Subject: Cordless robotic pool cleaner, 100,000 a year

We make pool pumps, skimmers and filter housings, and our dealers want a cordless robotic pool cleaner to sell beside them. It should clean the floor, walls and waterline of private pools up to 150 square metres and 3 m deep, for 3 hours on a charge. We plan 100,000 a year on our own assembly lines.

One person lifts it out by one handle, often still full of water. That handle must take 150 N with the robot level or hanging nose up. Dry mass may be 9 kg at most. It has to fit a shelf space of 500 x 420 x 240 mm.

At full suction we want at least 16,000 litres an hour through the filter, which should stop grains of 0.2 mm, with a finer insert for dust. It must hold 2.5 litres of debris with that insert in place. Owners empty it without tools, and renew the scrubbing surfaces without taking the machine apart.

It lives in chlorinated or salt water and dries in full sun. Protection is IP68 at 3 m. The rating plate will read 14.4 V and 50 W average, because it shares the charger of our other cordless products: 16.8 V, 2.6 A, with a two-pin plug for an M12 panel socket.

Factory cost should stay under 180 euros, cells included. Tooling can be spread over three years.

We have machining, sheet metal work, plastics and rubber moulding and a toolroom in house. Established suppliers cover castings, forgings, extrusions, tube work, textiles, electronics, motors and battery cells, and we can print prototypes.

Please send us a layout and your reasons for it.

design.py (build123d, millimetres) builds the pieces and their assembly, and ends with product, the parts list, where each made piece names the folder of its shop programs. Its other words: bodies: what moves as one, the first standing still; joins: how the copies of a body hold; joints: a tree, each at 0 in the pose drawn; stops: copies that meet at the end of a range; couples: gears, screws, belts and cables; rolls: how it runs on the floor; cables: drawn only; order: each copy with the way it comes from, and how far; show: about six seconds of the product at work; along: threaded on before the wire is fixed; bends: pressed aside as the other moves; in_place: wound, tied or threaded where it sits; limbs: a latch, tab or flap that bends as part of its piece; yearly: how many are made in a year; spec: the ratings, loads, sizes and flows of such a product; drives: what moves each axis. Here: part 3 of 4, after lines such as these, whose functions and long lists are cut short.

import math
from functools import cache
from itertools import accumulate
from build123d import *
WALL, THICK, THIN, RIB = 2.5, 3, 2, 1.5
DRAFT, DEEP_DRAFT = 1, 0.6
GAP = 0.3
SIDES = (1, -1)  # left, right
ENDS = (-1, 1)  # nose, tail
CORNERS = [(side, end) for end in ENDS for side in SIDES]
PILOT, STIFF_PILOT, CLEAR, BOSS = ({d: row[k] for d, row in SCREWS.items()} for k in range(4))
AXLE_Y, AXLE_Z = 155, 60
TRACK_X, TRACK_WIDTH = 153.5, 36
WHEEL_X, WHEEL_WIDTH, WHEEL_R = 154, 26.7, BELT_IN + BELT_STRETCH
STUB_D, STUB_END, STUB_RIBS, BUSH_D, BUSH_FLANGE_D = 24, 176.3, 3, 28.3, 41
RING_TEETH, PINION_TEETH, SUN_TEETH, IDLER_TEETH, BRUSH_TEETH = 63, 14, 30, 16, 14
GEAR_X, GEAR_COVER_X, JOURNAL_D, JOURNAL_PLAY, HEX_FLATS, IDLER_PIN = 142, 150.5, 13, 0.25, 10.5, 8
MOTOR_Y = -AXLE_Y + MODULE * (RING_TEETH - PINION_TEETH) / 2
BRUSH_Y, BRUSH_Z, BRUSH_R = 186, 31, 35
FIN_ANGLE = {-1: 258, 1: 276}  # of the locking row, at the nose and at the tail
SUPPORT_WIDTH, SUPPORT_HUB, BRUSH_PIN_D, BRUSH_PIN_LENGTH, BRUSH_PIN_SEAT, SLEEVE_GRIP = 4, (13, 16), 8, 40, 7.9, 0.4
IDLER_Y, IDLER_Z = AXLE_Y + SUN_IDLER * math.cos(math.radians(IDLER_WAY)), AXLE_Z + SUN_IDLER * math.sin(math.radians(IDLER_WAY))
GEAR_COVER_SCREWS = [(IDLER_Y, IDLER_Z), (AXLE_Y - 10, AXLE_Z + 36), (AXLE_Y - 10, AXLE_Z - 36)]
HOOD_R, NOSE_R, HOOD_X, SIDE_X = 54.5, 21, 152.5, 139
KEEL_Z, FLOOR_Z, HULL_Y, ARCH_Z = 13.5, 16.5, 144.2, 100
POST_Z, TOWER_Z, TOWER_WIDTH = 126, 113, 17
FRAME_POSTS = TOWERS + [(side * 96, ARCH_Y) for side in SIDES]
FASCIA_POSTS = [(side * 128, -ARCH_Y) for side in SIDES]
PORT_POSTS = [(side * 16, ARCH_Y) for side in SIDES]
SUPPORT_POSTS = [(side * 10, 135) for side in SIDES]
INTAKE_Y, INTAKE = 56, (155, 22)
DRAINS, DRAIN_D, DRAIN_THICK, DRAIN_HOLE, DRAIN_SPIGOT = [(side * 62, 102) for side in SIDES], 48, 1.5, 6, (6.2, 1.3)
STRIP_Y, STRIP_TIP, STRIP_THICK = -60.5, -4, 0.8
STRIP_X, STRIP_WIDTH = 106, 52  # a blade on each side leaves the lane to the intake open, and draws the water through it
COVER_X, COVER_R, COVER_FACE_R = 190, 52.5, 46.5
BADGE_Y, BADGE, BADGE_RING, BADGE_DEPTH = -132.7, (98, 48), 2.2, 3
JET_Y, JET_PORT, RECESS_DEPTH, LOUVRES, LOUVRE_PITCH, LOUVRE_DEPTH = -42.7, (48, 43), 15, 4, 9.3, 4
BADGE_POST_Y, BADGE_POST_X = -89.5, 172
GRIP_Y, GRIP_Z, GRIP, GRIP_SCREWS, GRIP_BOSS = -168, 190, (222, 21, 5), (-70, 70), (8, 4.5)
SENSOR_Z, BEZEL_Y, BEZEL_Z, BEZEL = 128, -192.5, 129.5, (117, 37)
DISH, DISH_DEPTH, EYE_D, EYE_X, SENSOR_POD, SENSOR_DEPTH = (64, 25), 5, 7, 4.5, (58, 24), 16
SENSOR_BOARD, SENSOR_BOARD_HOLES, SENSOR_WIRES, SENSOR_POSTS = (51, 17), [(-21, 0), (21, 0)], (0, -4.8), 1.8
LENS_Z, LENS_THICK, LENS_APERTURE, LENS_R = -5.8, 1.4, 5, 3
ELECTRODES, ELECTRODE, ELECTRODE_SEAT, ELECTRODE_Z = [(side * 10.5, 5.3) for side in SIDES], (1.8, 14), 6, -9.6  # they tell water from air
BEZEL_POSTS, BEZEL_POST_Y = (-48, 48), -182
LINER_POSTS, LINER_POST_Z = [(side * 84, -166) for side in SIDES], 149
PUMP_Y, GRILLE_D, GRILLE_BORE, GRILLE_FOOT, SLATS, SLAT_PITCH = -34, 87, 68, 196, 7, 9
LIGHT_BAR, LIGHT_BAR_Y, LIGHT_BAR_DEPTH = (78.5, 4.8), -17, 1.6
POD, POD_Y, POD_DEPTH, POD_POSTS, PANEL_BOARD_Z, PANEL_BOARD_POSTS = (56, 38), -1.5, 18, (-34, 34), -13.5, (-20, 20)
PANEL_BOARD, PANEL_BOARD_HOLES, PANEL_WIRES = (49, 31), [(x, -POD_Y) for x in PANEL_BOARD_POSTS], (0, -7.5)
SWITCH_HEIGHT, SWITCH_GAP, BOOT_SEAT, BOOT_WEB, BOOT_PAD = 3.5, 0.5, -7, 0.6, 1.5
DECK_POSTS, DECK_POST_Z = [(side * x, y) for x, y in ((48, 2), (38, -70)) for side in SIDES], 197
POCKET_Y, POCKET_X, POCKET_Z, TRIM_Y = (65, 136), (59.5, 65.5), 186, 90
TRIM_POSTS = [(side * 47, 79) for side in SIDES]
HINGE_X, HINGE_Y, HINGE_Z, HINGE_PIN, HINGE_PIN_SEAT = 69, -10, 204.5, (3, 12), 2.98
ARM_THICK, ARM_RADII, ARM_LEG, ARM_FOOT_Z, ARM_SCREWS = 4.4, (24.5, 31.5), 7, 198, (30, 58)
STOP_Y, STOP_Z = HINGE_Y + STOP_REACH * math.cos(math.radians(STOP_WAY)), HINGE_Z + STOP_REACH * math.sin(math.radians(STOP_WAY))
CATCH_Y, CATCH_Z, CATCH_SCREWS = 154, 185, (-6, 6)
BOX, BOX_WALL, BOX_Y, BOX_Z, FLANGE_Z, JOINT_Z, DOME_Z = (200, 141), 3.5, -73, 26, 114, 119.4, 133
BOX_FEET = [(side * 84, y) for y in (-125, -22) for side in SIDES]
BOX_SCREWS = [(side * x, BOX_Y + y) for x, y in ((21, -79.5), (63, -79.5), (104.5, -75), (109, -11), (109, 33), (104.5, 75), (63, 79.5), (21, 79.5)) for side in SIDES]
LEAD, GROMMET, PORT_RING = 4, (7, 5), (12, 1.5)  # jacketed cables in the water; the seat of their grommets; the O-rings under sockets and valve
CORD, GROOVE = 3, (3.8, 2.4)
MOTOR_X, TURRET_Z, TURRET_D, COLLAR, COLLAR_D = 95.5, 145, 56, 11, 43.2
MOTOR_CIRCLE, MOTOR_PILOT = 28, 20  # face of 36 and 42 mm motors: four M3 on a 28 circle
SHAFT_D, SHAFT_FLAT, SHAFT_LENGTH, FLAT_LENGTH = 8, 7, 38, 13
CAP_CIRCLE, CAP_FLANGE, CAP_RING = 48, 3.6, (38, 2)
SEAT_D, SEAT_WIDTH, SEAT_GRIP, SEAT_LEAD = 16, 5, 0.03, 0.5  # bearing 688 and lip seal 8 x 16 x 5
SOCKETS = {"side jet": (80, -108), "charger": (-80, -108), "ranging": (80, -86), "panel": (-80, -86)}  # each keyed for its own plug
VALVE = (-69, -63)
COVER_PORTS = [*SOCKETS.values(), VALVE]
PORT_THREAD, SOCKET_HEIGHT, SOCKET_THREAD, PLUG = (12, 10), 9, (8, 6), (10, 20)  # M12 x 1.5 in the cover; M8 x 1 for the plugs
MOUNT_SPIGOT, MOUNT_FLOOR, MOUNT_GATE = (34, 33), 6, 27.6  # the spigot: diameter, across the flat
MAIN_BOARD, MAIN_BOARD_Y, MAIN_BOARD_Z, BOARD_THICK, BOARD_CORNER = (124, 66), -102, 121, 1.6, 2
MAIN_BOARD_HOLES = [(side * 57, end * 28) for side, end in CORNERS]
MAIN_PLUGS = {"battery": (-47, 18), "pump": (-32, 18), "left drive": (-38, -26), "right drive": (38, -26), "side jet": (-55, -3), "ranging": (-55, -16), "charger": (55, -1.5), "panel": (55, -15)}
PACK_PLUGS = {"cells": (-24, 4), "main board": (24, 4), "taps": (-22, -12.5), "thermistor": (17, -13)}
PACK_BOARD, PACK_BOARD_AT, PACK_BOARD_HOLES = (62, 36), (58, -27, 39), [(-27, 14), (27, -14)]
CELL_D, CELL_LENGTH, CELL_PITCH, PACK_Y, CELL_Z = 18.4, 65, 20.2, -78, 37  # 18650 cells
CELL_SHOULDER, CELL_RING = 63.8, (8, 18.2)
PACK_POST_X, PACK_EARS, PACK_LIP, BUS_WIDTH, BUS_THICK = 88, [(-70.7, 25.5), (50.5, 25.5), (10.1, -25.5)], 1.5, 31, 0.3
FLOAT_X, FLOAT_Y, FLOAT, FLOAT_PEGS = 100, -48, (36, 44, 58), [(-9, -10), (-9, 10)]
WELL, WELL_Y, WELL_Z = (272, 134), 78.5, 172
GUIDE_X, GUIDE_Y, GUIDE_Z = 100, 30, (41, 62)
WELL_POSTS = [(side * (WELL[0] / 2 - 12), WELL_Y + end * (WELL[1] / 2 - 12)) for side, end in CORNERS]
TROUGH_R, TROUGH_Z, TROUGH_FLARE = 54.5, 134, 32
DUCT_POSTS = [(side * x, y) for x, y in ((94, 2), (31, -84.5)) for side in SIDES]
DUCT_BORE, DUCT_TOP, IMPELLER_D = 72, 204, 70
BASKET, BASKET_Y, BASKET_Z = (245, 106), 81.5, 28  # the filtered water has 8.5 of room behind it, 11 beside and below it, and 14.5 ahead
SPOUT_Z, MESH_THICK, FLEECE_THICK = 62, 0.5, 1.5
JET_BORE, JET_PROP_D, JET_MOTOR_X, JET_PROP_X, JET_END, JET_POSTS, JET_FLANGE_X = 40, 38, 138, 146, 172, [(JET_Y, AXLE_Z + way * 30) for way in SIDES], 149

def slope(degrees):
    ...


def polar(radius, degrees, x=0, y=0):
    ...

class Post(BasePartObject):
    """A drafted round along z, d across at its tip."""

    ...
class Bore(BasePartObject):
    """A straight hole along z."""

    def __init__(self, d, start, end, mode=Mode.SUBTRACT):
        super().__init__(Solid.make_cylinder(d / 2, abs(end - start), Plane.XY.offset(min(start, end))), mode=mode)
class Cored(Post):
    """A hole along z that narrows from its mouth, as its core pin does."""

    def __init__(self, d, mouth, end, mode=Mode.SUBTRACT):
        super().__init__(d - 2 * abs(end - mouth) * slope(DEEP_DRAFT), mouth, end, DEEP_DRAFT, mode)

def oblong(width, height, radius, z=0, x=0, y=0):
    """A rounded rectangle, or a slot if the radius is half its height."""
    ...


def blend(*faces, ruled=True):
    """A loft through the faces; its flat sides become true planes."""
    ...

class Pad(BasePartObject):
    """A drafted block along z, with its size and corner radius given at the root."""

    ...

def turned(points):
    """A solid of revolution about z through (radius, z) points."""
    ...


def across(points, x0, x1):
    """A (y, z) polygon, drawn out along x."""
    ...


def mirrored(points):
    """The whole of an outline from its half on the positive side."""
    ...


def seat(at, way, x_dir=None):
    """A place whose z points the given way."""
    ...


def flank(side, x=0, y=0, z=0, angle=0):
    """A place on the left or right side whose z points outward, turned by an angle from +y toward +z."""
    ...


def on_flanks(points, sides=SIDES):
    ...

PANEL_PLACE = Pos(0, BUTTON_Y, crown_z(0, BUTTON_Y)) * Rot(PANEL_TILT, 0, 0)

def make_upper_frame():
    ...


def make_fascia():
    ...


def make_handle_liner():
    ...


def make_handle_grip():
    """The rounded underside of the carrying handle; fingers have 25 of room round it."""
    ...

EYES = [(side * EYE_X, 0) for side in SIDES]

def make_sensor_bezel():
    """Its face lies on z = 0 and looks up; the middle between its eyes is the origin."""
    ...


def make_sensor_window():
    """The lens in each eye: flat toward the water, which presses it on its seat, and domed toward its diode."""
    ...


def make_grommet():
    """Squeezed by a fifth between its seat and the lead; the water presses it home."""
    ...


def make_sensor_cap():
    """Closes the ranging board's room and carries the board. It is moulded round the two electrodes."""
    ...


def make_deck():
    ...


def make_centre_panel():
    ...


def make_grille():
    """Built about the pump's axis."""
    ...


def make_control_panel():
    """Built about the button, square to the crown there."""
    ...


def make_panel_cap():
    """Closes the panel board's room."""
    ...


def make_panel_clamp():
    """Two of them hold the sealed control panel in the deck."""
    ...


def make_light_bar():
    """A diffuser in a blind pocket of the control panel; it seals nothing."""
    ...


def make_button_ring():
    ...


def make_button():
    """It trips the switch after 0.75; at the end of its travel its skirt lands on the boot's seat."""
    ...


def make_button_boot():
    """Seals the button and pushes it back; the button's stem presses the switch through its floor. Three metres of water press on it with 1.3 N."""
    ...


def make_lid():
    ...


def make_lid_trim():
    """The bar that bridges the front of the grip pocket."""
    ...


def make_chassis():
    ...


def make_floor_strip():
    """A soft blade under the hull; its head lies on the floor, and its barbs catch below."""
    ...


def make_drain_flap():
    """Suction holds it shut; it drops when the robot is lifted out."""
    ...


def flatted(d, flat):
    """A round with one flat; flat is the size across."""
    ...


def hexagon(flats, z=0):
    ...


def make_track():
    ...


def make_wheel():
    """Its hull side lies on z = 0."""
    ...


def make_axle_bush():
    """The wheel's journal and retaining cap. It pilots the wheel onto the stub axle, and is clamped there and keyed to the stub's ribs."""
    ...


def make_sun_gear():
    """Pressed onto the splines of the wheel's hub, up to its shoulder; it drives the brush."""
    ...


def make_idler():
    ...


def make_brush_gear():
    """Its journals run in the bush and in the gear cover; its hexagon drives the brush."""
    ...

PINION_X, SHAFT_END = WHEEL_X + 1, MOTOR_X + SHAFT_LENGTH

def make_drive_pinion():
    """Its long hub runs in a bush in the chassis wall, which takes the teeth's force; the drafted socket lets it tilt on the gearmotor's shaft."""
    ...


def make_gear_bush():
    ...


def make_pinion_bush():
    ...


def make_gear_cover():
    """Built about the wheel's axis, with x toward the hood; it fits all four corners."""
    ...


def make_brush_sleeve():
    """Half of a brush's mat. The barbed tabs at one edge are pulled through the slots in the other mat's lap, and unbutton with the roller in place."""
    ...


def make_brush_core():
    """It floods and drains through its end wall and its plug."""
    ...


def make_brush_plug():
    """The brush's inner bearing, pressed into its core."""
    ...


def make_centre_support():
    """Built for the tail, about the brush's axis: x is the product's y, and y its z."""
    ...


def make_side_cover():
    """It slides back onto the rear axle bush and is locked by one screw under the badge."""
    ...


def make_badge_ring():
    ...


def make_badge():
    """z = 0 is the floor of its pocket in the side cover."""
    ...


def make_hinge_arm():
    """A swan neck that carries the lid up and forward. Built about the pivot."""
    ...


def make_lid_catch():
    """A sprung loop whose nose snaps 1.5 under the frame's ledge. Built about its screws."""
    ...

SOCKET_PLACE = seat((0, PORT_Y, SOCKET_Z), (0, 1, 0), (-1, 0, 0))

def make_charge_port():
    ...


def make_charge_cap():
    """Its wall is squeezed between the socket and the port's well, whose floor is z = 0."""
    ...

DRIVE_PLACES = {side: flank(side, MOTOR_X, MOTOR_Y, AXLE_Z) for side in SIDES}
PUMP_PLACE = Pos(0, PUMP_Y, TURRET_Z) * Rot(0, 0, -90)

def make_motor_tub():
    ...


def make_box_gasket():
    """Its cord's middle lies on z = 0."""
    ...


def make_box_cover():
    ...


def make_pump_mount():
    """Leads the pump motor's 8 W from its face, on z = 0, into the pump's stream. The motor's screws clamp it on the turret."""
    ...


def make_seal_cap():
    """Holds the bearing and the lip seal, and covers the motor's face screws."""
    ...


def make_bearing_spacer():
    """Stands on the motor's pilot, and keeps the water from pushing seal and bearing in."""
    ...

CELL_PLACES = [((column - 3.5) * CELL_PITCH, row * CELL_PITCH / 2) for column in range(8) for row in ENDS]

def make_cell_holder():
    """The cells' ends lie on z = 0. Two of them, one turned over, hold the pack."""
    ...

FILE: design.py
def make_cell_ring():
    """Fish paper round a cell's plus pole: it seats the can on the holder's lip, and keeps the bus plate off the can's rim."""
    with BuildPart() as ring:
        with BuildSketch():
            Circle(CELL_RING[1] / 2)
            Circle(CELL_RING[0] / 2, mode=Mode.SUBTRACT)
        extrude(amount=CELL_LENGTH - CELL_SHOULDER)
    return ring.part


BUS_SLOT = (1.2, 9)


def bus_size(columns):
    return columns * CELL_PITCH - 5, BUS_WIDTH


def bus_cells(columns):
    return [((k - (columns - 1) / 2) * CELL_PITCH, row * CELL_PITCH / 2) for k in range(columns) for row in ENDS]


def bus_plate(columns):
    """Spot-welded to the cells' ends; a slot over each cell steers the welding current."""
    with BuildPart() as plate:
        with BuildSketch():
            RectangleRounded(*bus_size(columns), 2)
            with Locations(*bus_cells(columns)):
                SlotOverall(BUS_SLOT[1], BUS_SLOT[0], mode=Mode.SUBTRACT)
        extrude(amount=BUS_THICK)
    return plate.part


def make_series_plate():
    return bus_plate(4)


def make_end_plate():
    return bus_plate(2)


def bare_board(size, holes, d):
    with BuildPart() as board:
        with BuildSketch():
            RectangleRounded(*size, BOARD_CORNER)
            with Locations(*holes):
                Circle(d / 2, mode=Mode.SUBTRACT)
        extrude(amount=BOARD_THICK)
    return board.part


def make_main_board():
    return bare_board(MAIN_BOARD, MAIN_BOARD_HOLES, 3.2)


def make_protection_board():
    return bare_board(PACK_BOARD, PACK_BOARD_HOLES, 3.2)


def make_panel_board():
    return bare_board(PANEL_BOARD, PANEL_BOARD_HOLES, 2.7)


def make_ranging_board():
    with BuildPart() as board:
        add(bare_board(SENSOR_BOARD, SENSOR_BOARD_HOLES, 2.7))
        with Locations(*ELECTRODES):
            Bore(ELECTRODE[0] + 0.2, 0, BOARD_THICK)
    return board.part


def make_float():
    with BuildPart() as block:
        Pad(*FLOAT[:2], 7, 0, FLOAT[2], 1.5)
        fillet(block.edges().group_by(Axis.Z)[-1], 3)
        with Locations(*FLOAT_PEGS):
            Post(3.5, 0, 19, mode=Mode.SUBTRACT)
    return block.part


# Water way

IMPELLER = dict(blades=4, hub=10, tip=IMPELLER_D / 2, rise=8.5, wrap=-72)  # left-handed, so that it turns the way that tightens its screw; of 42 pitch, meant for 5 litres a second against 0.05 bar at 2,600 a minute, which it misses without guide vanes
JET_PROPELLER = dict(blades=3, hub=5.5, tip=JET_PROP_D / 2, rise=8.5, wrap=-95)
JET_SHAFT = (5, 4.4, 10)  # diameter, across the flat, length in the hub


def blade(hub, tip, rise, wrap, root=1.5, edge=0.75, below=0, **_):
    """One blade of a screw; with below, what lies under its middle face."""
    sections = []
    for k in range(5):
        z = 1.6 + rise * k / 4
        corners = [(hub, z - below), (tip, z - below), (tip, z), (hub, z)] if below else [(hub, z - root), (tip, z - edge), (tip, z + edge), (hub, z + root)]
        sections.append(Wire.make_polygon([(*polar(r, wrap * k / 4), height) for r, height in corners]))
    return Solid.make_loft(sections)

def propeller(size, shaft, flat, depth, screw):
    with BuildPart() as rotor:
        Post(2 * size["hub"] - 0.5, 0, depth + WALL)
        under_blade = blade(**{**size, "hub": size["hub"] - 1, "below": 20}) & Post(2 * size["hub"] + 0.1, depth + WALL, 0, mode=Mode.PRIVATE)
        with PolarLocations(0, size["blades"]):
            add([under_blade, blade(**{**size, "hub": size["hub"] - 1})])
        with BuildSketch(Plane.XY.offset(depth)):
            add(flatted(shaft, flat))
        extrude(amount=-depth, taper=-DEEP_DRAFT, mode=Mode.SUBTRACT)
        Bore(screw + 0.3, depth, depth + WALL)
    return rotor.part


def make_impeller():
    with BuildPart() as impeller:
        add(propeller(IMPELLER, SHAFT_D, SHAFT_FLAT, FLAT_LENGTH - 0.5, 4))
        with BuildSketch():
            Circle(IMPELLER["hub"] - 1.9)
            Circle(SHAFT_D / 2 + 2, mode=Mode.SUBTRACT)
        extrude(amount=FLAT_LENGTH - 1, taper=DRAFT, mode=Mode.SUBTRACT)
    return impeller.part


def make_jet_propeller():
    return propeller(JET_PROPELLER, *JET_SHAFT, 3)


def make_jet_duct():
    """z = 0 is the face of the jet's motor."""
    ears, end = JET_FLANGE_X - JET_MOTOR_X, JET_END - JET_MOTOR_X
    with BuildPart() as duct:
        Post(JET_BORE + 4.4, ears, end, DEEP_DRAFT)
        Post(JET_BORE + 4.5, ears, -8, DEEP_DRAFT)
        with Locations(Rot(0, 0, 90)):
            Pad(2 * (JET_POSTS[0][1] - AXLE_Z) + 11, 11, 99, ears, ears + WALL, 0)
        Post(JET_BORE, end, 0, DEEP_DRAFT, Mode.SUBTRACT)
        Post(JET_BORE, -10, 0, 4, Mode.SUBTRACT)
        Post(24, 0, WALL, 0)
        with PolarLocations(16, 3):
            Pad(10, THIN, 0, 0, 6)
        Bore(JET_SHAFT[0] + 2, 0, WALL)
        with Locations((0, 8), (0, -8)):
            Bore(3.3, 0, WALL)
        with Locations(*[(0, z - AXLE_Z) for _, z in JET_POSTS]):
            Bore(CLEAR[3.5], ears, ears + WALL)
    return duct.part


def trough_outline(radius, back, z):
    """Round the pump's axis, and flaring back from there."""
    x, y = polar(radius, -TROUGH_FLARE, 0, PUMP_Y)
    mouth = x + (back - y) * slope(TROUGH_FLARE)
    with BuildSketch(Plane.XY.offset(z)) as outline:
        with BuildLine():
            Polyline((x, y), (mouth, back), (-mouth, back), (-x, y))
            ThreePointArc((-x, y), (0, PUMP_Y - radius), (x, y))
        make_face()
    return outline.sketch.face()


WELL_FRONT, DUCT_Z = WELL_Y - WELL[1] / 2, WELL_Z - WALL


def well_rooms():
    """The room for the basket, and the trough that leads from it to the pump."""
    with BuildPart() as room:
        with Locations((0, WELL_Y)):
            Pad(WELL[0] - 2 * WALL, WELL[1] - 2 * WALL, 12.5, WELL_Z, FLOOR_Z, DEEP_DRAFT)
        add(blend(trough_outline(TROUGH_R - WALL - 0.4, WELL_FRONT + 8, TROUGH_Z + WALL), trough_outline(TROUGH_R - WALL, WELL_FRONT + 8, WELL_Z)))
    return room.part


def basket_guides():
    """Low ribs in the well, which lead the basket's foot onto the intake and let the water pass."""
    low, high = GUIDE_Z
    with BuildPart() as guides:
        with Locations(*[(side * GUIDE_X, WELL_Y) for side in SIDES]):
            Pad(2.2, WELL[1], 0, FLOOR_Z, high, 0.5)
        with Locations(*[(0, BASKET_Y + end * GUIDE_Y) for end in ENDS]):
            Pad(WELL[0], 2.2, 0, FLOOR_Z, high, 0.5)
        with Locations((0, WELL_Y)):
            Pad(WELL[0] - WALL, WELL[1] - WALL, 13.5, WELL_Z, FLOOR_Z, DEEP_DRAFT, Mode.INTERSECT)
        with Locations((0, BASKET_Y)):
            add(basket_shape(-GAP, FLOOR_Z), mode=Mode.SUBTRACT)
            add(blend(oblong(BASKET[0] - 4, BASKET[1] - 4, 12, low), oblong(BASKET[0] + 32, BASKET[1] + 32, 30, high + 1)), mode=Mode.SUBTRACT)
    return guides.part


@cache
def make_filter_well():
    with BuildPart() as well:
        with Locations((0, WELL_Y)):
            Pad(*WELL, 15, WELL_Z, FLOOR_Z, DEEP_DRAFT)
        add(blend(trough_outline(TROUGH_R - 0.4, WELL_FRONT + 2, TROUGH_Z), trough_outline(TROUGH_R, WELL_FRONT + 2, DUCT_Z)))
        extrude(trough_outline(TROUGH_R + 9, WELL_FRONT + 1, DUCT_Z - WALL), WALL, dir=(0, 0, 1))
        with Locations(*DUCT_POSTS):
            Post(BOSS[3.5] - 0.4, DUCT_Z - WALL, DUCT_Z - 12.5)
            Cored(PILOT[3.5], DUCT_Z, DUCT_Z - 11.3)
        add(well_rooms(), mode=Mode.SUBTRACT)
        with Locations((0, PUMP_Y)):
            Bore(TURRET_D + 1.4, TROUGH_Z, TROUGH_Z + WALL)
        split(bisect_by=Plane.XY.offset(DUCT_Z), keep=Keep.BOTTOM)
        add(basket_guides())
        for x, y in WELL_POSTS:
            with Locations((x, y)):
                Post(BOSS[3.5], FLOOR_Z, BASKET_Z - GAP)
                with Locations((math.copysign(3, x), 0)):
                    Pad(12, 8, 0, FLOOR_Z, FLOOR_Z + WALL, 0)
                with Locations((0, math.copysign(3, y - WELL_Y))):
                    Pad(8, 12, 0, FLOOR_Z, FLOOR_Z + WALL, 0)
                Cored(PILOT[3.5], FLOOR_Z, BASKET_Z)
    return well.part


LUG_X, HINGE_HOLES = 4.1, [(HINGE_Y, HINGE_Z), (STOP_Y, STOP_Z)]
DUCT_WINDOW = (9, GRILLE_FOOT - 0.5, GRILLE_FOOT + 2.9)
DUCT_TONGUE, DUCT_SLIT = (13, 180), 1.2  # each window lies in a tongue, which gives way to the grille's barb with 9 N
DUCT_SLITS = [PUMP_Y + way * (DUCT_TONGUE[0] + DUCT_SLIT) / 2 for way in ENDS]


@cache
def make_pump_duct():
    """Covers the trough and the well round the basket, shrouds the impeller, and carries the deck and the lid's hinges."""
    with BuildPart() as duct:
        with Locations((0, WELL_Y)):
            Pad(*WELL, 15, DUCT_Z, WELL_Z, 0)
            Pad(WELL[0] - 2 * WALL - 0.6, WELL[1] - 2 * WALL - 0.6, 12.2, DUCT_Z, DUCT_Z - WALL, 8)  # a lip that locates it in the well
            Pad(WELL[0] - 2 * WALL - 3.8, WELL[1] - 2 * WALL - 3.8, 10.6, DUCT_Z - WALL, DUCT_Z, mode=Mode.SUBTRACT)
        extrude(trough_outline(TROUGH_R, WELL_FRONT + 8, DUCT_Z), WALL, dir=(0, 0, -1), mode=Mode.SUBTRACT)
        with Locations((0, BASKET_Y)):
            Pad(BASKET[0] + 1.4, BASKET[1] + 1.4, 14.7, WELL_Z, DUCT_Z, 8, Mode.SUBTRACT)
        extrude(trough_outline(TROUGH_R + 9, WELL_FRONT, DUCT_Z), WALL, dir=(0, 0, 1))
        with Locations((0, PUMP_Y)):
            Post(DUCT_BORE + 4.4, WELL_Z, DUCT_TOP, DEEP_DRAFT)
            Post(DUCT_BORE, DUCT_Z, DUCT_TOP, DEEP_DRAFT, Mode.SUBTRACT)
        fillet(duct.edges().filter_by(GeomType.CIRCLE).filter_by_position(Axis.Z, DUCT_Z - 0.01, DUCT_Z + 0.01).sort_by(SortBy.LENGTH)[-1], 3.5)
        with Locations(*[(0, y) for y in DUCT_SLITS]):
            Pad(DUCT_BORE + 8, DUCT_SLIT, 0, DUCT_TOP, DUCT_TONGUE[1], 0, Mode.SUBTRACT)
        width, low, high = DUCT_WINDOW
        add(across([(PUMP_Y + y, z) for y, z in mirrored([(width / 2, low), (width / 2, high)])], -40, 40), mode=Mode.SUBTRACT)
        with Locations(*DUCT_POSTS):
            Post(CLEAR[3.5] + 2 * THICK, DUCT_Z, WELL_Z, 0)
            Bore(CLEAR[3.5], DUCT_Z, WELL_Z)
        with Locations(*DECK_POSTS):
            Post(BOSS[3.5], WELL_Z, DECK_POST_Z)
            Cored(PILOT[3.5], DECK_POST_Z, WELL_Z)
        for y, z in ((HINGE_Y, HINGE_Z + 3.5), (STOP_Y, STOP_Z + 4)):
            with Locations(*[(side * HINGE_X + way * LUG_X, (HINGE_Y + y) / 2) for side, way in CORNERS]):
                Pad(3.4, y - HINGE_Y + 8.2, 0, WELL_Z, z, DEEP_DRAFT)
        with on_flanks(HINGE_HOLES):
            Bore(HINGE_PIN_SEAT, HINGE_X - 7, HINGE_X + 7)
    return duct.part


BASKET_WALL, FILTER_TOP, FILTER_BAR = 2.2, 164, 6
FILTER_INSET = BASKET_WALL + MESH_THICK + 0.5
FILTER_SPAN = (BASKET_Z + 9, FILTER_TOP - 7)
FILTER_FIELDS = (BASKET[0] - 38, BASKET[1] - 38)
SPOUT_SCREWS = [(x, INTAKE_Y - BASKET_Y + INTAKE[1] / 2 + 4) for x in (-55, 0, 55)]
LID_BARB_Z = WELL_Z - 5.5


def basket_shape(less, low=BASKET_Z, high=WELL_Z):
    """The basket's drafted outside, made smaller all round."""
    size = lambda z: [v - 2 * less - 2 * (WELL_Z - z) * slope(DEEP_DRAFT) for v in (*BASKET, 28)]
    return blend(*[oblong(*size(z)[:2], size(z)[2] / 2, z) for z in (low, high)])


def basket_walls(less):
    """Places in the middle of the four walls, so far inside; z points inward. The long walls come first."""
    z = sum(FILTER_SPAN) / 2
    lean = (WELL_Z - z) * slope(DEEP_DRAFT)
    return [Rot(0, 0, turn) * Pos(0, BASKET[k] / 2 - lean - less, z) * Rot(90 - DEEP_DRAFT, 0, 0) for k, turn in ((1, 0), (1, 180), (0, 90), (0, 270))]


def filter_windows(less):
    height = (FILTER_SPAN[1] - FILTER_SPAN[0] - FILTER_BAR) / 2
    windows = []
    for k, wall in enumerate(basket_walls(less)):
        count = (4, 2)[k // 2]
        width = (FILTER_FIELDS[k // 2] + FILTER_BAR) / count - FILTER_BAR
        window = blend(oblong(width, height, 3, -0.5), oblong(width - 0.3, height - 0.3, 2.85, 3))
        windows += [wall * Pos((column - (count - 1) / 2) * (width + FILTER_BAR), row * (height + FILTER_BAR) / 2) * window for column in range(count) for row in ENDS]
    return windows


@cache
def make_basket():
    floor = BASKET_Z + BASKET_WALL
    with BuildPart() as basket:
        add(basket_shape(0))
        Pad(BASKET[0] + 10, BASKET[1] + 10, 17, WELL_Z, WELL_Z + WALL, 0)
        add([basket_shape(BASKET_WALL, floor, WELL_Z + 5), *filter_windows(0)], mode=Mode.SUBTRACT)
        Pad(26, BASKET[1] - 1.8, 0, LID_BARB_Z - 3.5, LID_BARB_Z + 2, 0, Mode.SUBTRACT)  # blind grooves for the lid's barbs
        with Locations((0, INTAKE_Y - BASKET_Y)):
            Pad(INTAKE[0] + 4.2, INTAKE[1] + 4.2, 8, floor, SPOUT_Z, DEEP_DRAFT)
        with Locations(*SPOUT_SCREWS):
            Post(BOSS[2.9], floor, SPOUT_Z, DEEP_DRAFT)
            Cored(PILOT[2.9], SPOUT_Z, SPOUT_Z - 12)
            Post(2.6, BASKET_Z, SPOUT_Z - 14, DEEP_DRAFT, Mode.SUBTRACT)
        with Locations((0, INTAKE_Y - BASKET_Y)):
            Pad(*INTAKE, 6, BASKET_Z, SPOUT_Z, DEEP_DRAFT, Mode.SUBTRACT)
    return basket.part


def make_foot_seal():
    """A soft lip moulded on the basket's foot, which is z = 0. It is drawn unbent, 0.5 larger all round than the intake's mouth."""
    with BuildPart() as seal:
        Pad(INTAKE[0] + 4.6, INTAKE[1] + 4.6, 8.3, 0, -1)
        add(blend(*[oblong(INTAKE[0] + 2 * more, INTAKE[1] + 2 * more, 6 + more, z) for more, z in ((0.8, -0.5), (1.5, -3.5), (0.5, -5))]))
        Pad(*INTAKE, 6, 0, -5, 0, Mode.SUBTRACT)
    return seal.part


@cache
def make_fine_filter_frame():
    with BuildPart() as frame:
        add(basket_shape(FILTER_INSET, BASKET_Z + BASKET_WALL, FILTER_TOP))
        add([basket_shape(FILTER_INSET + THIN, BASKET_Z, WELL_Z), *filter_windows(FILTER_INSET)], mode=Mode.SUBTRACT)
    return frame.part


def cloth_size(wall):
    return FILTER_FIELDS[wall] + 8, FILTER_SPAN[1] - FILTER_SPAN[0] + 8


def cloth(wall, thickness):
    with BuildPart() as panel:
        with BuildSketch():
            RectangleRounded(*cloth_size(wall), 3)
        extrude(amount=thickness)
    return panel.part


def make_long_mesh():
    return cloth(0, MESH_THICK)


def make_short_mesh():
    return cloth(1, MESH_THICK)


def make_long_fleece():
    return cloth(0, FLEECE_THICK)


def make_short_fleece():
    return cloth(1, FLEECE_THICK)


FLAP, FLAP_Y, FLAP_THICK, FLAP_OPEN, FLAP_SPIGOT, FLAP_HOLE = (INTAKE[0] + 6, INTAKE[1] + 12), -11.5, 1, 70, (5, 0.85), 4.8


def make_intake_flap():
    """The non-return flap on the basket's spout. Built about its middle screw."""
    with BuildPart() as flap:
        with BuildSketch():
            with Locations((0, FLAP_Y)):
                RectangleRounded(*FLAP, 4)
            with Locations(*[(x, 0) for x, _ in SPOUT_SCREWS]):
                Circle(FLAP_HOLE / 2, mode=Mode.SUBTRACT)
        extrude(amount=FLAP_THICK)
    return flap.part


def make_flap_bar():
    """Clamps the flap's edge; its spigots take the screws' load."""
    d, height = FLAP_SPIGOT
    with BuildPart() as bar:
        Pad(INTAKE[0] - 10, 7, 2, height, height + THIN, 0)
        with Locations(*[(x, 0) for x, _ in SPOUT_SCREWS]):
            Post(d, height, 0, 0)
            Bore(CLEAR[2.9], 0, height + THIN)
    return bar.part


@cache
def make_basket_lid():
    """Two finger wells leave a bar to lift the basket by. A thumb bends the basket's long wall off a barb to open it."""
    plate = WELL_Z + WALL
    with BuildPart() as lid:
        Pad(BASKET[0] + 5, BASKET[1] + 5, 14, plate, plate + THIN, 0)
        add(basket_shape(BASKET_WALL + GAP, FILTER_TOP + GAP, plate) - blend(oblong(BASKET[0] - 8.4, BASKET[1] - 8.4, 9.8, FILTER_TOP), oblong(BASKET[0] - 8.9, BASKET[1] - 8.9, 9.5, plate)))
        with Locations((0, -21), (0, 21)):
            Pad(104, 28, 9, plate, plate - 20, 3)
            Pad(100, 24, 7, plate + THIN, plate - 18, 3, Mode.SUBTRACT)
        with GridLocations(BASKET[0] - 24, BASKET[1] - 24, 2, 2):  # the air leaves here as the basket floods
            Bore(3, plate, plate + THIN)
        y = BASKET[1] / 2 - BASKET_WALL - 1
        barb = across([(y + u, LID_BARB_Z + z) for u, z in ((0, -2.2), (0.6, -2.2), (2.1, 1.2), (2.1, 1.8), (0, 1.8))], -12, 12)
        add([barb, barb.mirror(Plane.XZ)])
    return lid.part


# Bought parts

def make_screw(d, length, head=None, height=None):
    """A pan head with a cross recess: thread-forming, or to ISO 7045 if the head's sizes are given."""
    tip = (d / 10, 0.8 * d) if head is None else (0.39 * d, 0.12 * d)
    head, height = head or 1.9 * d, height or 0.83 * d
    with BuildPart() as screw:
        add(turned([(0, -length), (tip[0], -length), (d / 2, tip[1] - length), (d / 2, 0), (head / 2, 0), (head / 2, 0.55 * height), (0.33 * head, height), (0, height)]))
        with PolarLocations(0, 2, 0, 180):
            Pad(0.5 * head, 0.13 * head, 0, height, 0.45 * height, 0, Mode.SUBTRACT)
    return screw.part


def make_ring(bore, outside, height):
    """A washer, a bearing's ring or a lip seal."""
    with BuildPart() as ring:
        Cylinder(outside / 2, height, align=(Align.CENTER, Align.CENTER, Align.MIN))
        Bore(bore, 0, height)
    return ring.part


def make_o_ring(bore, cord):
    with BuildPart() as ring:
        Torus((bore + cord) / 2, cord / 2)
    return ring.part


def make_pin(d, length):  # its knurl is left off
    with BuildPart() as pin:
        Cylinder(d / 2, length, align=(Align.CENTER, Align.CENTER, Align.MIN))
        chamfer(pin.edges().filter_by(GeomType.CIRCLE), d / 10)
    return pin.part


MOTOR_HOLES = [polar(MOTOR_CIRCLE / 2, 45 + 90 * k) for k in range(4)]
JET_HOLES = [(0, 8), (0, -8)]


def make_motor_case(steps, holes, shaft, pilot):
    """Its face lies on z = 0; steps are (diameter, length) from there back."""
    with BuildPart() as case:
        z = 0
        for d, length in steps:
            Post(d, z, z - length, 0)
            z -= length
        if pilot:
            Post(pilot, 0, 2, 0)
        Bore(shaft + 0.06, 2, -14)
        with Locations(*holes):
            Bore(3, 0, -7)
    return case.part


def make_motor_shaft(d, flat, length, flat_length, thread):
    with BuildPart() as shaft:
        Post(d - 0.02, -13.9, length - flat_length, 0)  # h8
        with BuildSketch(Plane.XY.offset(length - flat_length)):
            add(flatted(d - 0.02, flat))
        extrude(amount=flat_length)
        Bore(thread, length, length - 9.5)
    return shaft.part


def make_cell():
    r = CELL_D / 2
    return turned([(0, 0), (r - 0.4, 0), (r, 0.5), (r, CELL_SHOULDER - 0.5), (r - 0.4, CELL_SHOULDER), (3.3, CELL_SHOULDER), (3.3, CELL_LENGTH), (0, CELL_LENGTH)])


def make_thermistor():
    """A film sensor that lies on the side of a cell, whose axis is z."""
    with BuildPart() as sensor:
        with BuildSketch():
            with Locations((0, CELL_D / 2)):
                Rectangle(5, 2)
            Circle(CELL_D / 2, mode=Mode.SUBTRACT)
        extrude(amount=6, both=True)
    return sensor.part


def port_fitting():
    """The M12 x 1.5 stem and the hexagon of what is screwed into the box's cover."""
    with BuildPart() as fitting:
        Post(PORT_THREAD[0], 0, -PORT_THREAD[1], 0)
        extrude(hexagon(17), 3)
    return fitting.part


def make_box_socket():  # its contacts and its key are left off
    with BuildPart() as socket:
        add(port_fitting())
        Post(PLUG[0] + 1, 3, SOCKET_HEIGHT, 0)
        Bore(SOCKET_THREAD[0], SOCKET_HEIGHT, SOCKET_HEIGHT - SOCKET_THREAD[1] - 1)
    return socket.part


def make_lead_plug():
    """Slim enough to pass the charge socket's hole and nut."""
    (d, length), (thread, depth) = PLUG, SOCKET_THREAD
    return turned([(0, -depth), (thread / 2, -depth), (thread / 2, 0), (d / 2, 0), (d / 2, length - 6), (LEAD / 2 + 1, length), (0, length)])


def make_relief_valve():
    """The pool's pressure holds it shut; gas from the cells lifts it. The box is leak-tested through its hole."""
    with BuildPart() as valve:
        add(port_fitting())
        Post(15, 3, 9, 0)
        Bore(7, -PORT_THREAD[1], 3)
    return valve.part


def make_socket_nut():
    with BuildPart() as nut:
        extrude(hexagon(18), 6)
        Bore(12, 0, 6)
    return nut.part


def make_charge_socket():
    with BuildPart() as socket:
        Post(12, 0, -13, 0)
        Post(16, 0, 4.5, 0)
        Bore(8.5, 4.5, -5)
        with Locations((-2, 0), (2, 0)):
            Post(1.5, -5, 2, 0)
    return socket.part


def make_push_switch():
    with BuildPart() as switch:
        Pad(6, 6, 0, 0, 3.1, 0)
        Post(3.4, 3.1, SWITCH_HEIGHT, 0)
    return switch.part


# Where the copies stand

def meshed(phase, teeth, way, follower):
    """The angle of a follower's tooth, if the driver has a tooth at phase and the follower lies that way from it."""
    return way + 180 + 180 / follower - (phase - way) * teeth / follower


def train(end):
    """Angles of the idler, the brush gear and the brush at one end, with the wheel at 0."""
    way = lambda y0, z0, y1, z1: math.degrees(math.atan2(z1 - z0, end * (y1 - y0)))
    idler = meshed(0, SUN_TEETH, way(AXLE_Y, AXLE_Z, IDLER_Y, IDLER_Z), IDLER_TEETH)
    first = meshed(idler, IDLER_TEETH, way(IDLER_Y, IDLER_Z, BRUSH_Y, BRUSH_Z), BRUSH_TEETH)
    choices = [(first + 360 * k / BRUSH_TEETH, first + 360 * k / BRUSH_TEETH + 60 * flat) for k in range(BRUSH_TEETH) for flat in range(6)]
    return idler, *min(choices, key=lambda pair: abs((pair[1] - FIN_ANGLE[end] + 180) % 360 - 180))


TRAIN = {end: train(end) for end in ENDS}
HOME = Pos(0, 0, BRUSH_R - BRUSH_Z)  # the soft fins are drawn unbent; the robot's weight bends them and sets it down on its tracks
DOWN = Rot(180, 0, 0)
MOTOR_PLACES = [*DRIVE_PLACES.values(), PUMP_PLACE]
CAP_PLACES = [place * Pos(0, 0, COLLAR) for place in MOTOR_PLACES]
JET_PLACE = flank(1, JET_MOTOR_X, JET_Y, AXLE_Z)
BRUSH_PLACES = [flank(side, 0, end * BRUSH_Y, BRUSH_Z, TRAIN[end][2]) for side, end in CORNERS]
COVER_PLACES = [flank(side, COVER_X, 0, AXLE_Z) for side in SIDES]
BEZEL_PLACE = seat((0, BEZEL_Y, SENSOR_Z), (0, -1, 0), (1, 0, 0))
BASKET_PLACE = Pos(0, BASKET_Y)
CELL_TOP = CELL_Z + CELL_LENGTH
SENSOR_CAP_PLACE = BEZEL_PLACE * Pos(0, 0, -SENSOR_DEPTH)
plus_up = lambda x: int(x / (2 * CELL_PITCH) + 2) % 2  # groups of four cells stand plus down and plus up by turns
CELL_STANDS = [Pos(x, PACK_Y + y, CELL_Z) if plus_up(x) else Pos(x, PACK_Y + y, CELL_TOP) * DOWN for x, y in CELL_PLACES]
THERMISTOR = (CELL_PITCH / 2, PACK_Y + CELL_PITCH / 2, CELL_TOP - 22)  # on the cell next to the pump motor
JET_SHAFT_END = JET_PROP_X + JET_SHAFT[2] - JET_MOTOR_X
MAIN_BOARD_PLACE = Pos(0, MAIN_BOARD_Y, MAIN_BOARD_Z + BOARD_THICK) * Rot(0, 180, 0)
RANGING_BOARD_PLACE = SENSOR_CAP_PLACE * Pos(0, 0, SENSOR_POSTS)
GROMMET_PLACES = [BEZEL_PLACE * Pos(*SENSOR_WIRES, -SENSOR_DEPTH - THIN), PANEL_PLACE * Pos(PANEL_WIRES[0], POD_Y + PANEL_WIRES[1], -POD_DEPTH - THIN)]
PANEL_BOARD_PLACE = PANEL_PLACE * Pos(0, POD_Y, PANEL_BOARD_Z - BOARD_THICK)


if __name__ == "__main__":
    track, wheel, axle_bush, sun_gear, idler, brush_gear = make_track(), make_wheel(), make_axle_bush(), make_sun_gear(), make_idler(), make_brush_gear()
    pinion, pinion_bush, gear_bush, gear_cover, support = make_drive_pinion(), make_pinion_bush(), make_gear_bush(), make_gear_cover(), make_centre_support()
    sleeve, core, plug, side_cover, badge_ring, badge = make_brush_sleeve(), make_brush_core(), make_brush_plug(), make_side_cover(), make_badge_ring(), make_badge()
    seal_cap, holder, series_plate, end_plate, buoy, arm, drain_flap = make_seal_cap(), make_cell_holder(), make_series_plate(), make_end_plate(), make_float(), make_hinge_arm(), make_drain_flap()
    long_mesh, short_mesh, long_fleece, short_fleece = make_long_mesh(), make_short_mesh(), make_long_fleece(), make_short_fleece()
    gearmotor = make_motor_case([(36, 32), (35, 32), (30, 6)], MOTOR_HOLES, SHAFT_D, MOTOR_PILOT)
    shaft = make_motor_shaft(SHAFT_D, SHAFT_FLAT, SHAFT_LENGTH, FLAT_LENGTH, 4)
    inner_ring, outer_ring, lip_seal, o_ring = make_ring(SHAFT_D, 10.6, SEAT_WIDTH), make_ring(10.7, SEAT_D, SEAT_WIDTH), make_ring(SHAFT_D - 0.4, SEAT_D + 0.1, SEAT_WIDTH), make_o_ring(*CAP_RING)
    cell, cell_ring, socket, lead_plug, socket_nut, washer = make_cell(), make_cell_ring(), make_box_socket(), make_lead_plug(), make_socket_nut(), make_ring(4.3, 9, 0.8)
    spacer, port_ring, grommet, clamp = make_bearing_spacer(), make_o_ring(*PORT_RING), make_grommet(), make_panel_clamp()
    brush_pin, hinge_pin, electrode, window, strip = make_pin(BRUSH_PIN_D, BRUSH_PIN_LENGTH), make_pin(*HINGE_PIN), make_pin(*ELECTRODE), make_sensor_window(), make_floor_strip()
    st22, st29, st35, st42, st55 = make_screw(2.2, 6.5), make_screw(2.9, 9.5), make_screw(3.5, 13), make_screw(4.2, 13), make_screw(5.5, 25)
    m3, m3_long, m4 = make_screw(3, 8, 5.6, 2.4), make_screw(3, 12, 5.6, 2.4), make_screw(4, 10, 8, 3.1)

    assembly = Compound(children=[
        HOME * make_chassis(),  # Chassis-1
        *[HOME * Pos(side * STRIP_X, STRIP_Y, FLOOR_Z) * strip for side in SIDES],  # Floor strip
        *[HOME * Pos(x, y, KEEL_Z - DRAIN_THICK) * drain_flap for x, y in DRAINS],  # Drain flap
        *[HOME * Pos(x, y, KEEL_Z - DRAIN_SPIGOT[1] - 0.8) * washer for x, y in DRAINS],  # Drain washer
        *[HOME * Pos(x, y, KEEL_Z - DRAIN_SPIGOT[1] - 0.8) * DOWN * st35 for x, y in DRAINS],  # Drain screw
        *[HOME * flank(side, SIDE_X, end * BRUSH_Y, BRUSH_Z) * gear_bush for side, end in CORNERS],  # Gear bush
        *[HOME * flank(side, SIDE_X, MOTOR_Y, AXLE_Z) * pinion_bush for side in SIDES],  # Pinion bush

        *[HOME * seat((0, end * BRUSH_Y, BRUSH_Z), (end, 0, 0), (0, end, 0)) * support for end in ENDS],  # Centre support
        *[HOME * Pos(x, end * y, KEEL_Z - THICK) * DOWN * st35 for end in ENDS for x, y in SUPPORT_POSTS],  # Support screw
        *[HOME * flank(1, -BRUSH_PIN_LENGTH / 2, end * BRUSH_Y, BRUSH_Z) * brush_pin for end in ENDS],  # Brush pin
        *[HOME * place * core for place in BRUSH_PLACES],  # Brush core
        *[HOME * place * Rot(0, 0, turn) * sleeve for place in BRUSH_PLACES for turn in (0, 180)],  # Brush sleeve
        *[HOME * place * plug for place in BRUSH_PLACES],  # Brush plug
        *[HOME * flank(side, GEAR_X, end * BRUSH_Y, BRUSH_Z, TRAIN[end][1]) * brush_gear for side, end in CORNERS],  # Brush gear
        *[HOME * flank(side, GEAR_X, end * IDLER_Y, IDLER_Z, TRAIN[end][0]) * idler for side, end in CORNERS],  # Idler
        *[HOME * flank(side, GEAR_X, end * AXLE_Y, AXLE_Z) * sun_gear for side, end in CORNERS],  # Sun gear
        *[HOME * seat((side * (GEAR_COVER_X + THIN / 2), end * AXLE_Y, AXLE_Z), (end, 0, 0), (0, end, 0)) * gear_cover for side, end in CORNERS],  # Gear cover
        *[HOME * flank(side, HOOD_X, end * y, z) * st35 for side, end in CORNERS for y, z in GEAR_COVER_SCREWS],  # Gear cover screw
        *[HOME * flank(side, PINION_X, MOTOR_Y, AXLE_Z) * pinion for side in SIDES],  # Drive pinion
        *[HOME * flank(side, SHAFT_END + WALL, MOTOR_Y, AXLE_Z) * m4 for side in SIDES],  # Pinion screw
        *[HOME * flank(side, TRACK_X, 0, AXLE_Z) * track for side in SIDES],  # Track
        *[HOME * flank(side, WHEEL_X, end * AXLE_Y, AXLE_Z) * wheel for side, end in CORNERS],  # Wheel
        *[HOME * flank(side, STUB_END, end * AXLE_Y, AXLE_Z) * axle_bush for side, end in CORNERS],  # Axle bush
        *[HOME * flank(side, STUB_END + WALL, end * AXLE_Y, AXLE_Z) * st55 for side, end in CORNERS],  # Axle screw
        *[HOME * place * side_cover for place in COVER_PLACES],  # Side cover
        *[HOME * flank(side, BADGE_POST_X + WALL, BADGE_POST_Y, AXLE_Z) * st42 for side in SIDES],  # Side cover screw
        *[HOME * place * Pos(BADGE_Y, 0, -BADGE_DEPTH) * badge_ring for place in COVER_PLACES],  # Badge ring
        *[HOME * place * Pos(BADGE_Y, 0, -BADGE_DEPTH) * badge for place in COVER_PLACES],  # Badge

        HOME * make_motor_tub(),  # Motor tub-1
        *[HOME * Pos(x, y, KEEL_Z) * DOWN * st42 for x, y in BOX_FEET],  # Tub screw
        HOME * Pos(0, BOX_Y, JOINT_Z - GROOVE[1] / 2) * make_box_gasket(),  # Box gasket-1
        HOME * make_box_cover(),  # Box cover-1
        *[HOME * Pos(x, y, JOINT_Z + BOX_WALL) * st35 for x, y in BOX_SCREWS],  # Box screw
        *[HOME * place * gearmotor for place in DRIVE_PLACES.values()],  # Gearmotor
        *[HOME * place * shaft for place in DRIVE_PLACES.values()],  # Gearmotor shaft
        HOME * PUMP_PLACE * make_motor_case([(42, 54), (38, 6)], MOTOR_HOLES, SHAFT_D, MOTOR_PILOT),  # Pump motor-1
        HOME * PUMP_PLACE * shaft,  # Pump rotor-1
        *[HOME * place * Pos(x, y, THICK) * m3 for place in DRIVE_PLACES.values() for x, y in MOTOR_HOLES],  # Motor screw
        HOME * PUMP_PLACE * make_pump_mount(),  # Pump mount-1
        HOME * PUMP_PLACE * Pos(0, 0, THICK + 0.39 * CAP_RING[1]) * o_ring,  # Mount O-ring-1
        *[HOME * PUMP_PLACE * Pos(x, y, MOUNT_FLOOR) * m3_long for x, y in MOTOR_HOLES],  # Pump motor screw
        *[HOME * place * spacer for place in MOTOR_PLACES],  # Bearing spacer
        *[HOME * place * seal_cap for place in CAP_PLACES],  # Seal cap
        *[HOME * place * Pos(0, 0, SEAT_WIDTH) * lip_seal for place in CAP_PLACES],  # Shaft seal
        *[HOME * place * outer_ring for place in CAP_PLACES],  # Bearing outer ring
        *[HOME * place * inner_ring for place in CAP_PLACES],  # Bearing inner ring
        *[HOME * place * Pos(0, 0, 0.39 * CAP_RING[1]) * o_ring for place in CAP_PLACES],  # Cap O-ring

        *[HOME * place * Pos(*polar(CAP_CIRCLE / 2, 120 * k), CAP_FLANGE) * st29 for place in CAP_PLACES[:2] for k in range(3)],  # Cap screw
        *[HOME * CAP_PLACES[2] * Pos(*polar(CAP_CIRCLE / 2, 120 * k), CAP_FLANGE) * m3 for k in range(3)],  # Pump cap screw
        *[HOME * Pos(x, y, DOME_Z - 0.4 * PORT_RING[1]) * port_ring for x, y in COVER_PORTS],  # Port O-ring
        *[HOME * Pos(x, y, DOME_Z) * socket for x, y in SOCKETS.values()],  # Box socket
        *[HOME * Pos(x, y, DOME_Z + SOCKET_HEIGHT) * lead_plug for x, y in SOCKETS.values()],  # Lead plug
        HOME * Pos(*VALVE, DOME_Z) * make_relief_valve(),  # Relief valve-1
        *[HOME * Pos(x, y, DOME_Z - BOX_WALL) * DOWN * socket_nut for x, y in COVER_PORTS],  # Port nut
        HOME * MAIN_BOARD_PLACE * make_main_board(),  # Main board-1
        *[HOME * Pos(x, MAIN_BOARD_Y + y, MAIN_BOARD_Z) * DOWN * st29 for x, y in MAIN_BOARD_HOLES],  # Main board screw
        HOME * Pos(*PACK_BOARD_AT) * make_protection_board(),  # Protection board-1
        *[HOME * Pos(*PACK_BOARD_AT) * Pos(x, y, BOARD_THICK) * st29 for x, y in PACK_BOARD_HOLES],  # Protection board screw
        *[HOME * place * holder for place in (Pos(0, PACK_Y, CELL_Z), Pos(0, PACK_Y, CELL_TOP) * Rot(0, 180, 0))],  # Cell holder
        *[HOME * place * cell for place in CELL_STANDS],  # Cell
        *[HOME * place * Pos(0, 0, CELL_SHOULDER) * cell_ring for place in CELL_STANDS],  # Cell ring
        *[HOME * Pos(x * CELL_PITCH, PACK_Y, z) * series_plate for x, z in ((-2, CELL_Z - BUS_THICK), (2, CELL_Z - BUS_THICK), (0, CELL_TOP))],  # Series plate
        *[HOME * Pos(x * CELL_PITCH, PACK_Y, CELL_TOP) * end_plate for x in (-3, 3)],  # End plate
        HOME * Pos(*THERMISTOR) * make_thermistor(),  # Thermistor-1
        *[HOME * Pos(side * PACK_POST_X, PACK_Y, CELL_Z + CELL_LENGTH / 2) * Rot(90 + 90 * side, 0, 0) * Pos(0, 0, WALL) * st29 for side in SIDES],  # Holder screw
        *[HOME * Pos(x, PACK_Y + y, CELL_Z + THIN) * st29 for x, y in PACK_EARS],  # Battery screw

        HOME * JET_PLACE * make_jet_duct(),  # Jet duct-1
        HOME * JET_PLACE * make_motor_case([(24, 30)], JET_HOLES, JET_SHAFT[0], 0),  # Jet motor-1
        HOME * JET_PLACE * make_motor_shaft(*JET_SHAFT[:2], JET_SHAFT_END, JET_SHAFT[2] + 0.5, 3),  # Jet rotor-1
        *[HOME * JET_PLACE * Pos(x, y, WALL) * m3 for x, y in JET_HOLES],  # Jet motor screw
        HOME * flank(1, JET_PROP_X, JET_Y, AXLE_Z) * make_jet_propeller(),  # Jet propeller-1
        HOME * JET_PLACE * Pos(0, 0, JET_SHAFT_END + WALL) * m3,  # Jet propeller screw-1
        *[HOME * flank(1, JET_FLANGE_X + WALL, y, z) * st35 for y, z in JET_POSTS],  # Jet duct screw

        HOME * make_filter_well(),  # Filter well-1
        *[HOME * Pos(x, y, KEEL_Z) * DOWN * st35 for x, y in WELL_POSTS],  # Well screw
        HOME * PUMP_PLACE * Pos(0, 0, SHAFT_LENGTH - FLAT_LENGTH + 0.5) * make_impeller(),  # Impeller-1
        HOME * PUMP_PLACE * Pos(0, 0, SHAFT_LENGTH + WALL) * m4,  # Impeller screw-1
        HOME * make_pump_duct(),  # Pump duct-1
        *[HOME * Pos(x, y, WELL_Z) * st35 for x, y in DUCT_POSTS],  # Duct screw
        HOME * Pos(FLOAT_X, FLOAT_Y, DOME_Z) * buoy,  # Float-1
        HOME * Pos(-FLOAT_X, FLOAT_Y, DOME_Z) * Rot(0, 0, 180) * buoy,  # Float-2
        HOME * BASKET_PLACE * make_basket(),  # Basket-1
        HOME * Pos(0, INTAKE_Y, BASKET_Z) * make_foot_seal(),  # Foot seal-1
        *[HOME * BASKET_PLACE * wall * long_mesh for wall in basket_walls(BASKET_WALL)[:2]],  # Long mesh
        *[HOME * BASKET_PLACE * wall * short_mesh for wall in basket_walls(BASKET_WALL)[2:]],  # Short mesh
        HOME * BASKET_PLACE * make_fine_filter_frame(),  # Fine filter frame-1
        *[HOME * BASKET_PLACE * wall * long_fleece for wall in basket_walls(FILTER_INSET + THIN)[:2]],  # Long fleece
        *[HOME * BASKET_PLACE * wall * short_fleece for wall in basket_walls(FILTER_INSET + THIN)[2:]],  # Short fleece
        HOME * BASKET_PLACE * Pos(*SPOUT_SCREWS[1], SPOUT_Z) * make_intake_flap(),  # Intake flap-1
        HOME * BASKET_PLACE * Pos(*SPOUT_SCREWS[1], SPOUT_Z) * make_flap_bar(),  # Flap bar-1
        *[HOME * BASKET_PLACE * Pos(x, y, SPOUT_Z + FLAP_SPIGOT[1] + THIN) * st29 for x, y in SPOUT_SCREWS],  # Flap screw
        HOME * BASKET_PLACE * make_basket_lid(),  # Basket lid-1
        HOME * make_charge_port(),  # Charge port-1
        HOME * SOCKET_PLACE * make_charge_socket(),  # Charge socket-1
        HOME * SOCKET_PLACE * Pos(0, 0, -WALL) * DOWN * socket_nut,  # Socket nut-1
        HOME * SOCKET_PLACE * make_charge_cap(),  # Charge cap-1
        *[HOME * Pos(x, y, POST_Z + THICK) * st42 for x, y in PORT_POSTS],  # Port screw

        HOME * make_fascia(),  # Fascia-1
        *[HOME * Pos(x, y, POST_Z + THICK) * st42 for x, y in FASCIA_POSTS],  # Fascia screw
        HOME * make_handle_liner(),  # Handle liner-1
        *[HOME * Pos(x, y, LINER_POST_Z - THICK) * DOWN * st35 for x, y in LINER_POSTS],  # Liner screw
        HOME * BEZEL_PLACE * make_sensor_bezel(),  # Sensor bezel-1
        *[HOME * BEZEL_PLACE * Pos(x, y, LENS_Z) * window for x, y in EYES],  # Sensor window
        HOME * SENSOR_CAP_PLACE * make_sensor_cap(),  # Sensor cap-1
        *[HOME * SENSOR_CAP_PLACE * Pos(x, y, ELECTRODE_Z) * electrode for x, y in ELECTRODES],  # Water electrode
        HOME * RANGING_BOARD_PLACE * make_ranging_board(),  # Ranging board-1
        *[HOME * RANGING_BOARD_PLACE * Pos(x, y, BOARD_THICK) * st22 for x, y in SENSOR_BOARD_HOLES],  # Ranging board screw
        *[HOME * seat((x, BEZEL_POST_Y + THIN, SENSOR_Z), (0, 1, 0)) * st29 for x in BEZEL_POSTS],  # Bezel screw
        HOME * make_upper_frame(),  # Upper frame-1
        *[HOME * Pos(x, y, POST_Z + THICK) * st42 for x, y in FRAME_POSTS],  # Frame screw
        HOME * Pos(0, GRIP_Y, GRIP_Z) * make_handle_grip(),  # Handle grip-1
        *[HOME * Pos(x, GRIP_Y, GRIP_Z + WALL) * DOWN * st22 for x in GRIP_SCREWS],  # Grip screw

        HOME * make_lid(),  # Lid-1
        HOME * make_lid_trim(),  # Lid trim-1
        *[HOME * Pos(x, y, POCKET_Z - WALL) * DOWN * st29 for x, y in TRIM_POSTS],  # Trim screw
        *[HOME * Pos(side * HINGE_X, HINGE_Y, HINGE_Z) * arm for side in SIDES],  # Hinge arm
        *[HOME * Pos(side * HINGE_X, y, ARM_FOOT_Z - THICK) * DOWN * st29 for side in SIDES for y in ARM_SCREWS],  # Arm screw
        *[HOME * flank(side, HINGE_X - HINGE_PIN[1] / 2, HINGE_Y, HINGE_Z) * hinge_pin for side in SIDES],  # Hinge pin
        *[HOME * flank(side, HINGE_X - HINGE_PIN[1] / 2, STOP_Y, STOP_Z) * hinge_pin for side in SIDES],  # Stop pin
        HOME * Pos(0, CATCH_Y, CATCH_Z) * make_lid_catch(),  # Lid catch-1
        *[HOME * Pos(x, CATCH_Y, CATCH_Z - 1.6) * DOWN * st29 for x in CATCH_SCREWS],  # Catch screw

        HOME * make_deck(),  # Deck-1
        *[HOME * Pos(x, y, DECK_POST_Z + WALL) * st35 for x, y in DECK_POSTS],  # Deck screw
        HOME * make_centre_panel(),  # Centre panel-1
        HOME * Pos(0, PUMP_Y) * make_grille(),  # Grille-1
        HOME * PANEL_PLACE * make_control_panel(),  # Control panel-1
        HOME * PANEL_PLACE * Pos(0, LIGHT_BAR_Y, -LIGHT_BAR_DEPTH) * make_light_bar(),  # Light bar-1
        HOME * PANEL_PLACE * make_button_boot(),  # Button boot-1
        HOME * PANEL_PLACE * make_button(),  # Button-1
        HOME * PANEL_PLACE * make_button_ring(),  # Button ring-1
        HOME * PANEL_BOARD_PLACE * make_panel_board(),  # Panel board-1
        HOME * PANEL_PLACE * Pos(0, 0, PANEL_BOARD_Z) * make_push_switch(),  # Push switch-1
        *[HOME * PANEL_BOARD_PLACE * Pos(x, y) * DOWN * st22 for x, y in PANEL_BOARD_HOLES],  # Panel board screw
        HOME * PANEL_PLACE * Pos(0, 0, -POD_DEPTH) * make_panel_cap(),  # Panel cap-1
        *[HOME * place * grommet for place in GROMMET_PLACES],  # Grommet
        *[HOME * PANEL_PLACE * Pos(x, 0, -POD_DEPTH) * clamp for x in POD_POSTS],  # Panel clamp
        *[HOME * PANEL_PLACE * Pos(x, 0, -POD_DEPTH - THIN) * DOWN * st29 for x in POD_POSTS],  # Panel screw
    ])


def made(name, material, finish, **more):
    return {name: {"folder": name.lower().replace(" ", "_"), "material": material, "finish": finish, **more}}


def stainless(size, *names):
    return {name: {"bought": size, "material": "stainless steel 316", "finish": "stainless steel"} for name in names}


def tapped(d, pitch, places, z0, z1):
    return [{"male": False, "d": d, "pitch": pitch, "from": [x, y, z0], "to": [x, y, z1]} for x, y in places]


def copies(name, *numbers):
    """Copies by their numbers; a single number n stands for 1 to n."""
    return [f"{name}-{k}" for k in (numbers if len(numbers) > 1 else range(1, numbers[0] + 1))]


def put(names, way=None, travel=30):
    names = [names] if isinstance(names, str) else list(names)
    return {"put": names, "from": [round(v, 4) for v in way], "travel": travel} if way else {"put": names}


def both_sides(name, count, travel=40, inward=False, run=1):
    """Copies that alternate between left and right in runs, each from its own side."""
    return [put([f"{name}-{k + 1}" for k in range(count) if k // run % 2 == s], ((-side if inward else side), 0, 0), travel) for s, side in enumerate(SIDES)]


def spot(*point):
    return [round(v, 3) for v in Vector(*point) + HOME.position]


def joint(kind, name, at, axis, **more):
    return {"name": name, "type": kind, "on": "hull", "moves": name, "at": spot(at), "axis": list(axis), **more}


def hinge(name, at, axis=(1, 0, 0), **more):
    return joint("hinge", name, at, axis, **more)


def lead(d, finish, *corners):
    """A cable in straight runs from corner to corner, bent round each at over three diameters."""
    corners = [Vector(corner) for corner in corners]
    ways = [(end - start).normalized() for start, end in zip(corners, corners[1:])]
    points = [(corners[0], ways[0])]
    for corner, before, after in zip(corners[1:], ways, ways[1:]):
        reach = 3.1 * d * slope(before.get_angle(after) / 2)
        points += [(corner - before * reach, before), (corner + after * reach, after)]
    points.append((corners[-1], ways[-1]))
    points = [pair for pair, following in zip(points, points[1:]) if (pair[0] - following[0]).length > 1.5] + points[-1:]
    return {"d": d, "finish": finish, "through": [["hull", [round(v, 1) for v in spot(at)], [round(v, 3) for v in way]] for at, way in points]}


def level(point, z):
    return point[0], point[1], z


def main_plug(name, height):
    return tuple((MAIN_BOARD_PLACE * Pos(*MAIN_PLUGS[name], BOARD_THICK + height)).position)


def side_plug(name):
    """The last run into a plug at the main board's rear edge."""
    x, _, z = main_plug(name, 5)
    return (x, PUMP_Y, z), (x, MAIN_BOARD_Y + MAIN_BOARD[1] / 2, z)


def pack_plug(name, height, dx=0, dy=0):
    return tuple((Pos(*PACK_BOARD_AT) * Pos(*PACK_PLUGS[name]) * Pos(dx, dy, BOARD_THICK + height)).position)


def down_to(plug, z):
    return level(plug, z), plug


def pigtail(name, height, *detour):
    """From a socket in the cover, down and round into its plug under the main board."""
    socket, plug = SOCKETS[name], main_plug(name, height)
    corners = [level(socket, 110), *[level(point, z) for point in detour for z in (110, 88)]] if detour else [level(socket, 88)]
    return lead(2.5, "black plastic", level(socket, DOME_Z - PORT_THREAD[1]), *corners, *down_to(plug, 88))


def wet_lead(name, *corners):
    """From its plug on the cover to a unit in the water."""
    return lead(LEAD, "black rubber", level(SOCKETS[name], DOME_Z + SOCKET_HEIGHT + PLUG[1]), level(SOCKETS[name], LEAD_Z), *corners)


VH, XH, PH = 10.9, 7, 6  # heights of the plugs
LEAD_Z = 176
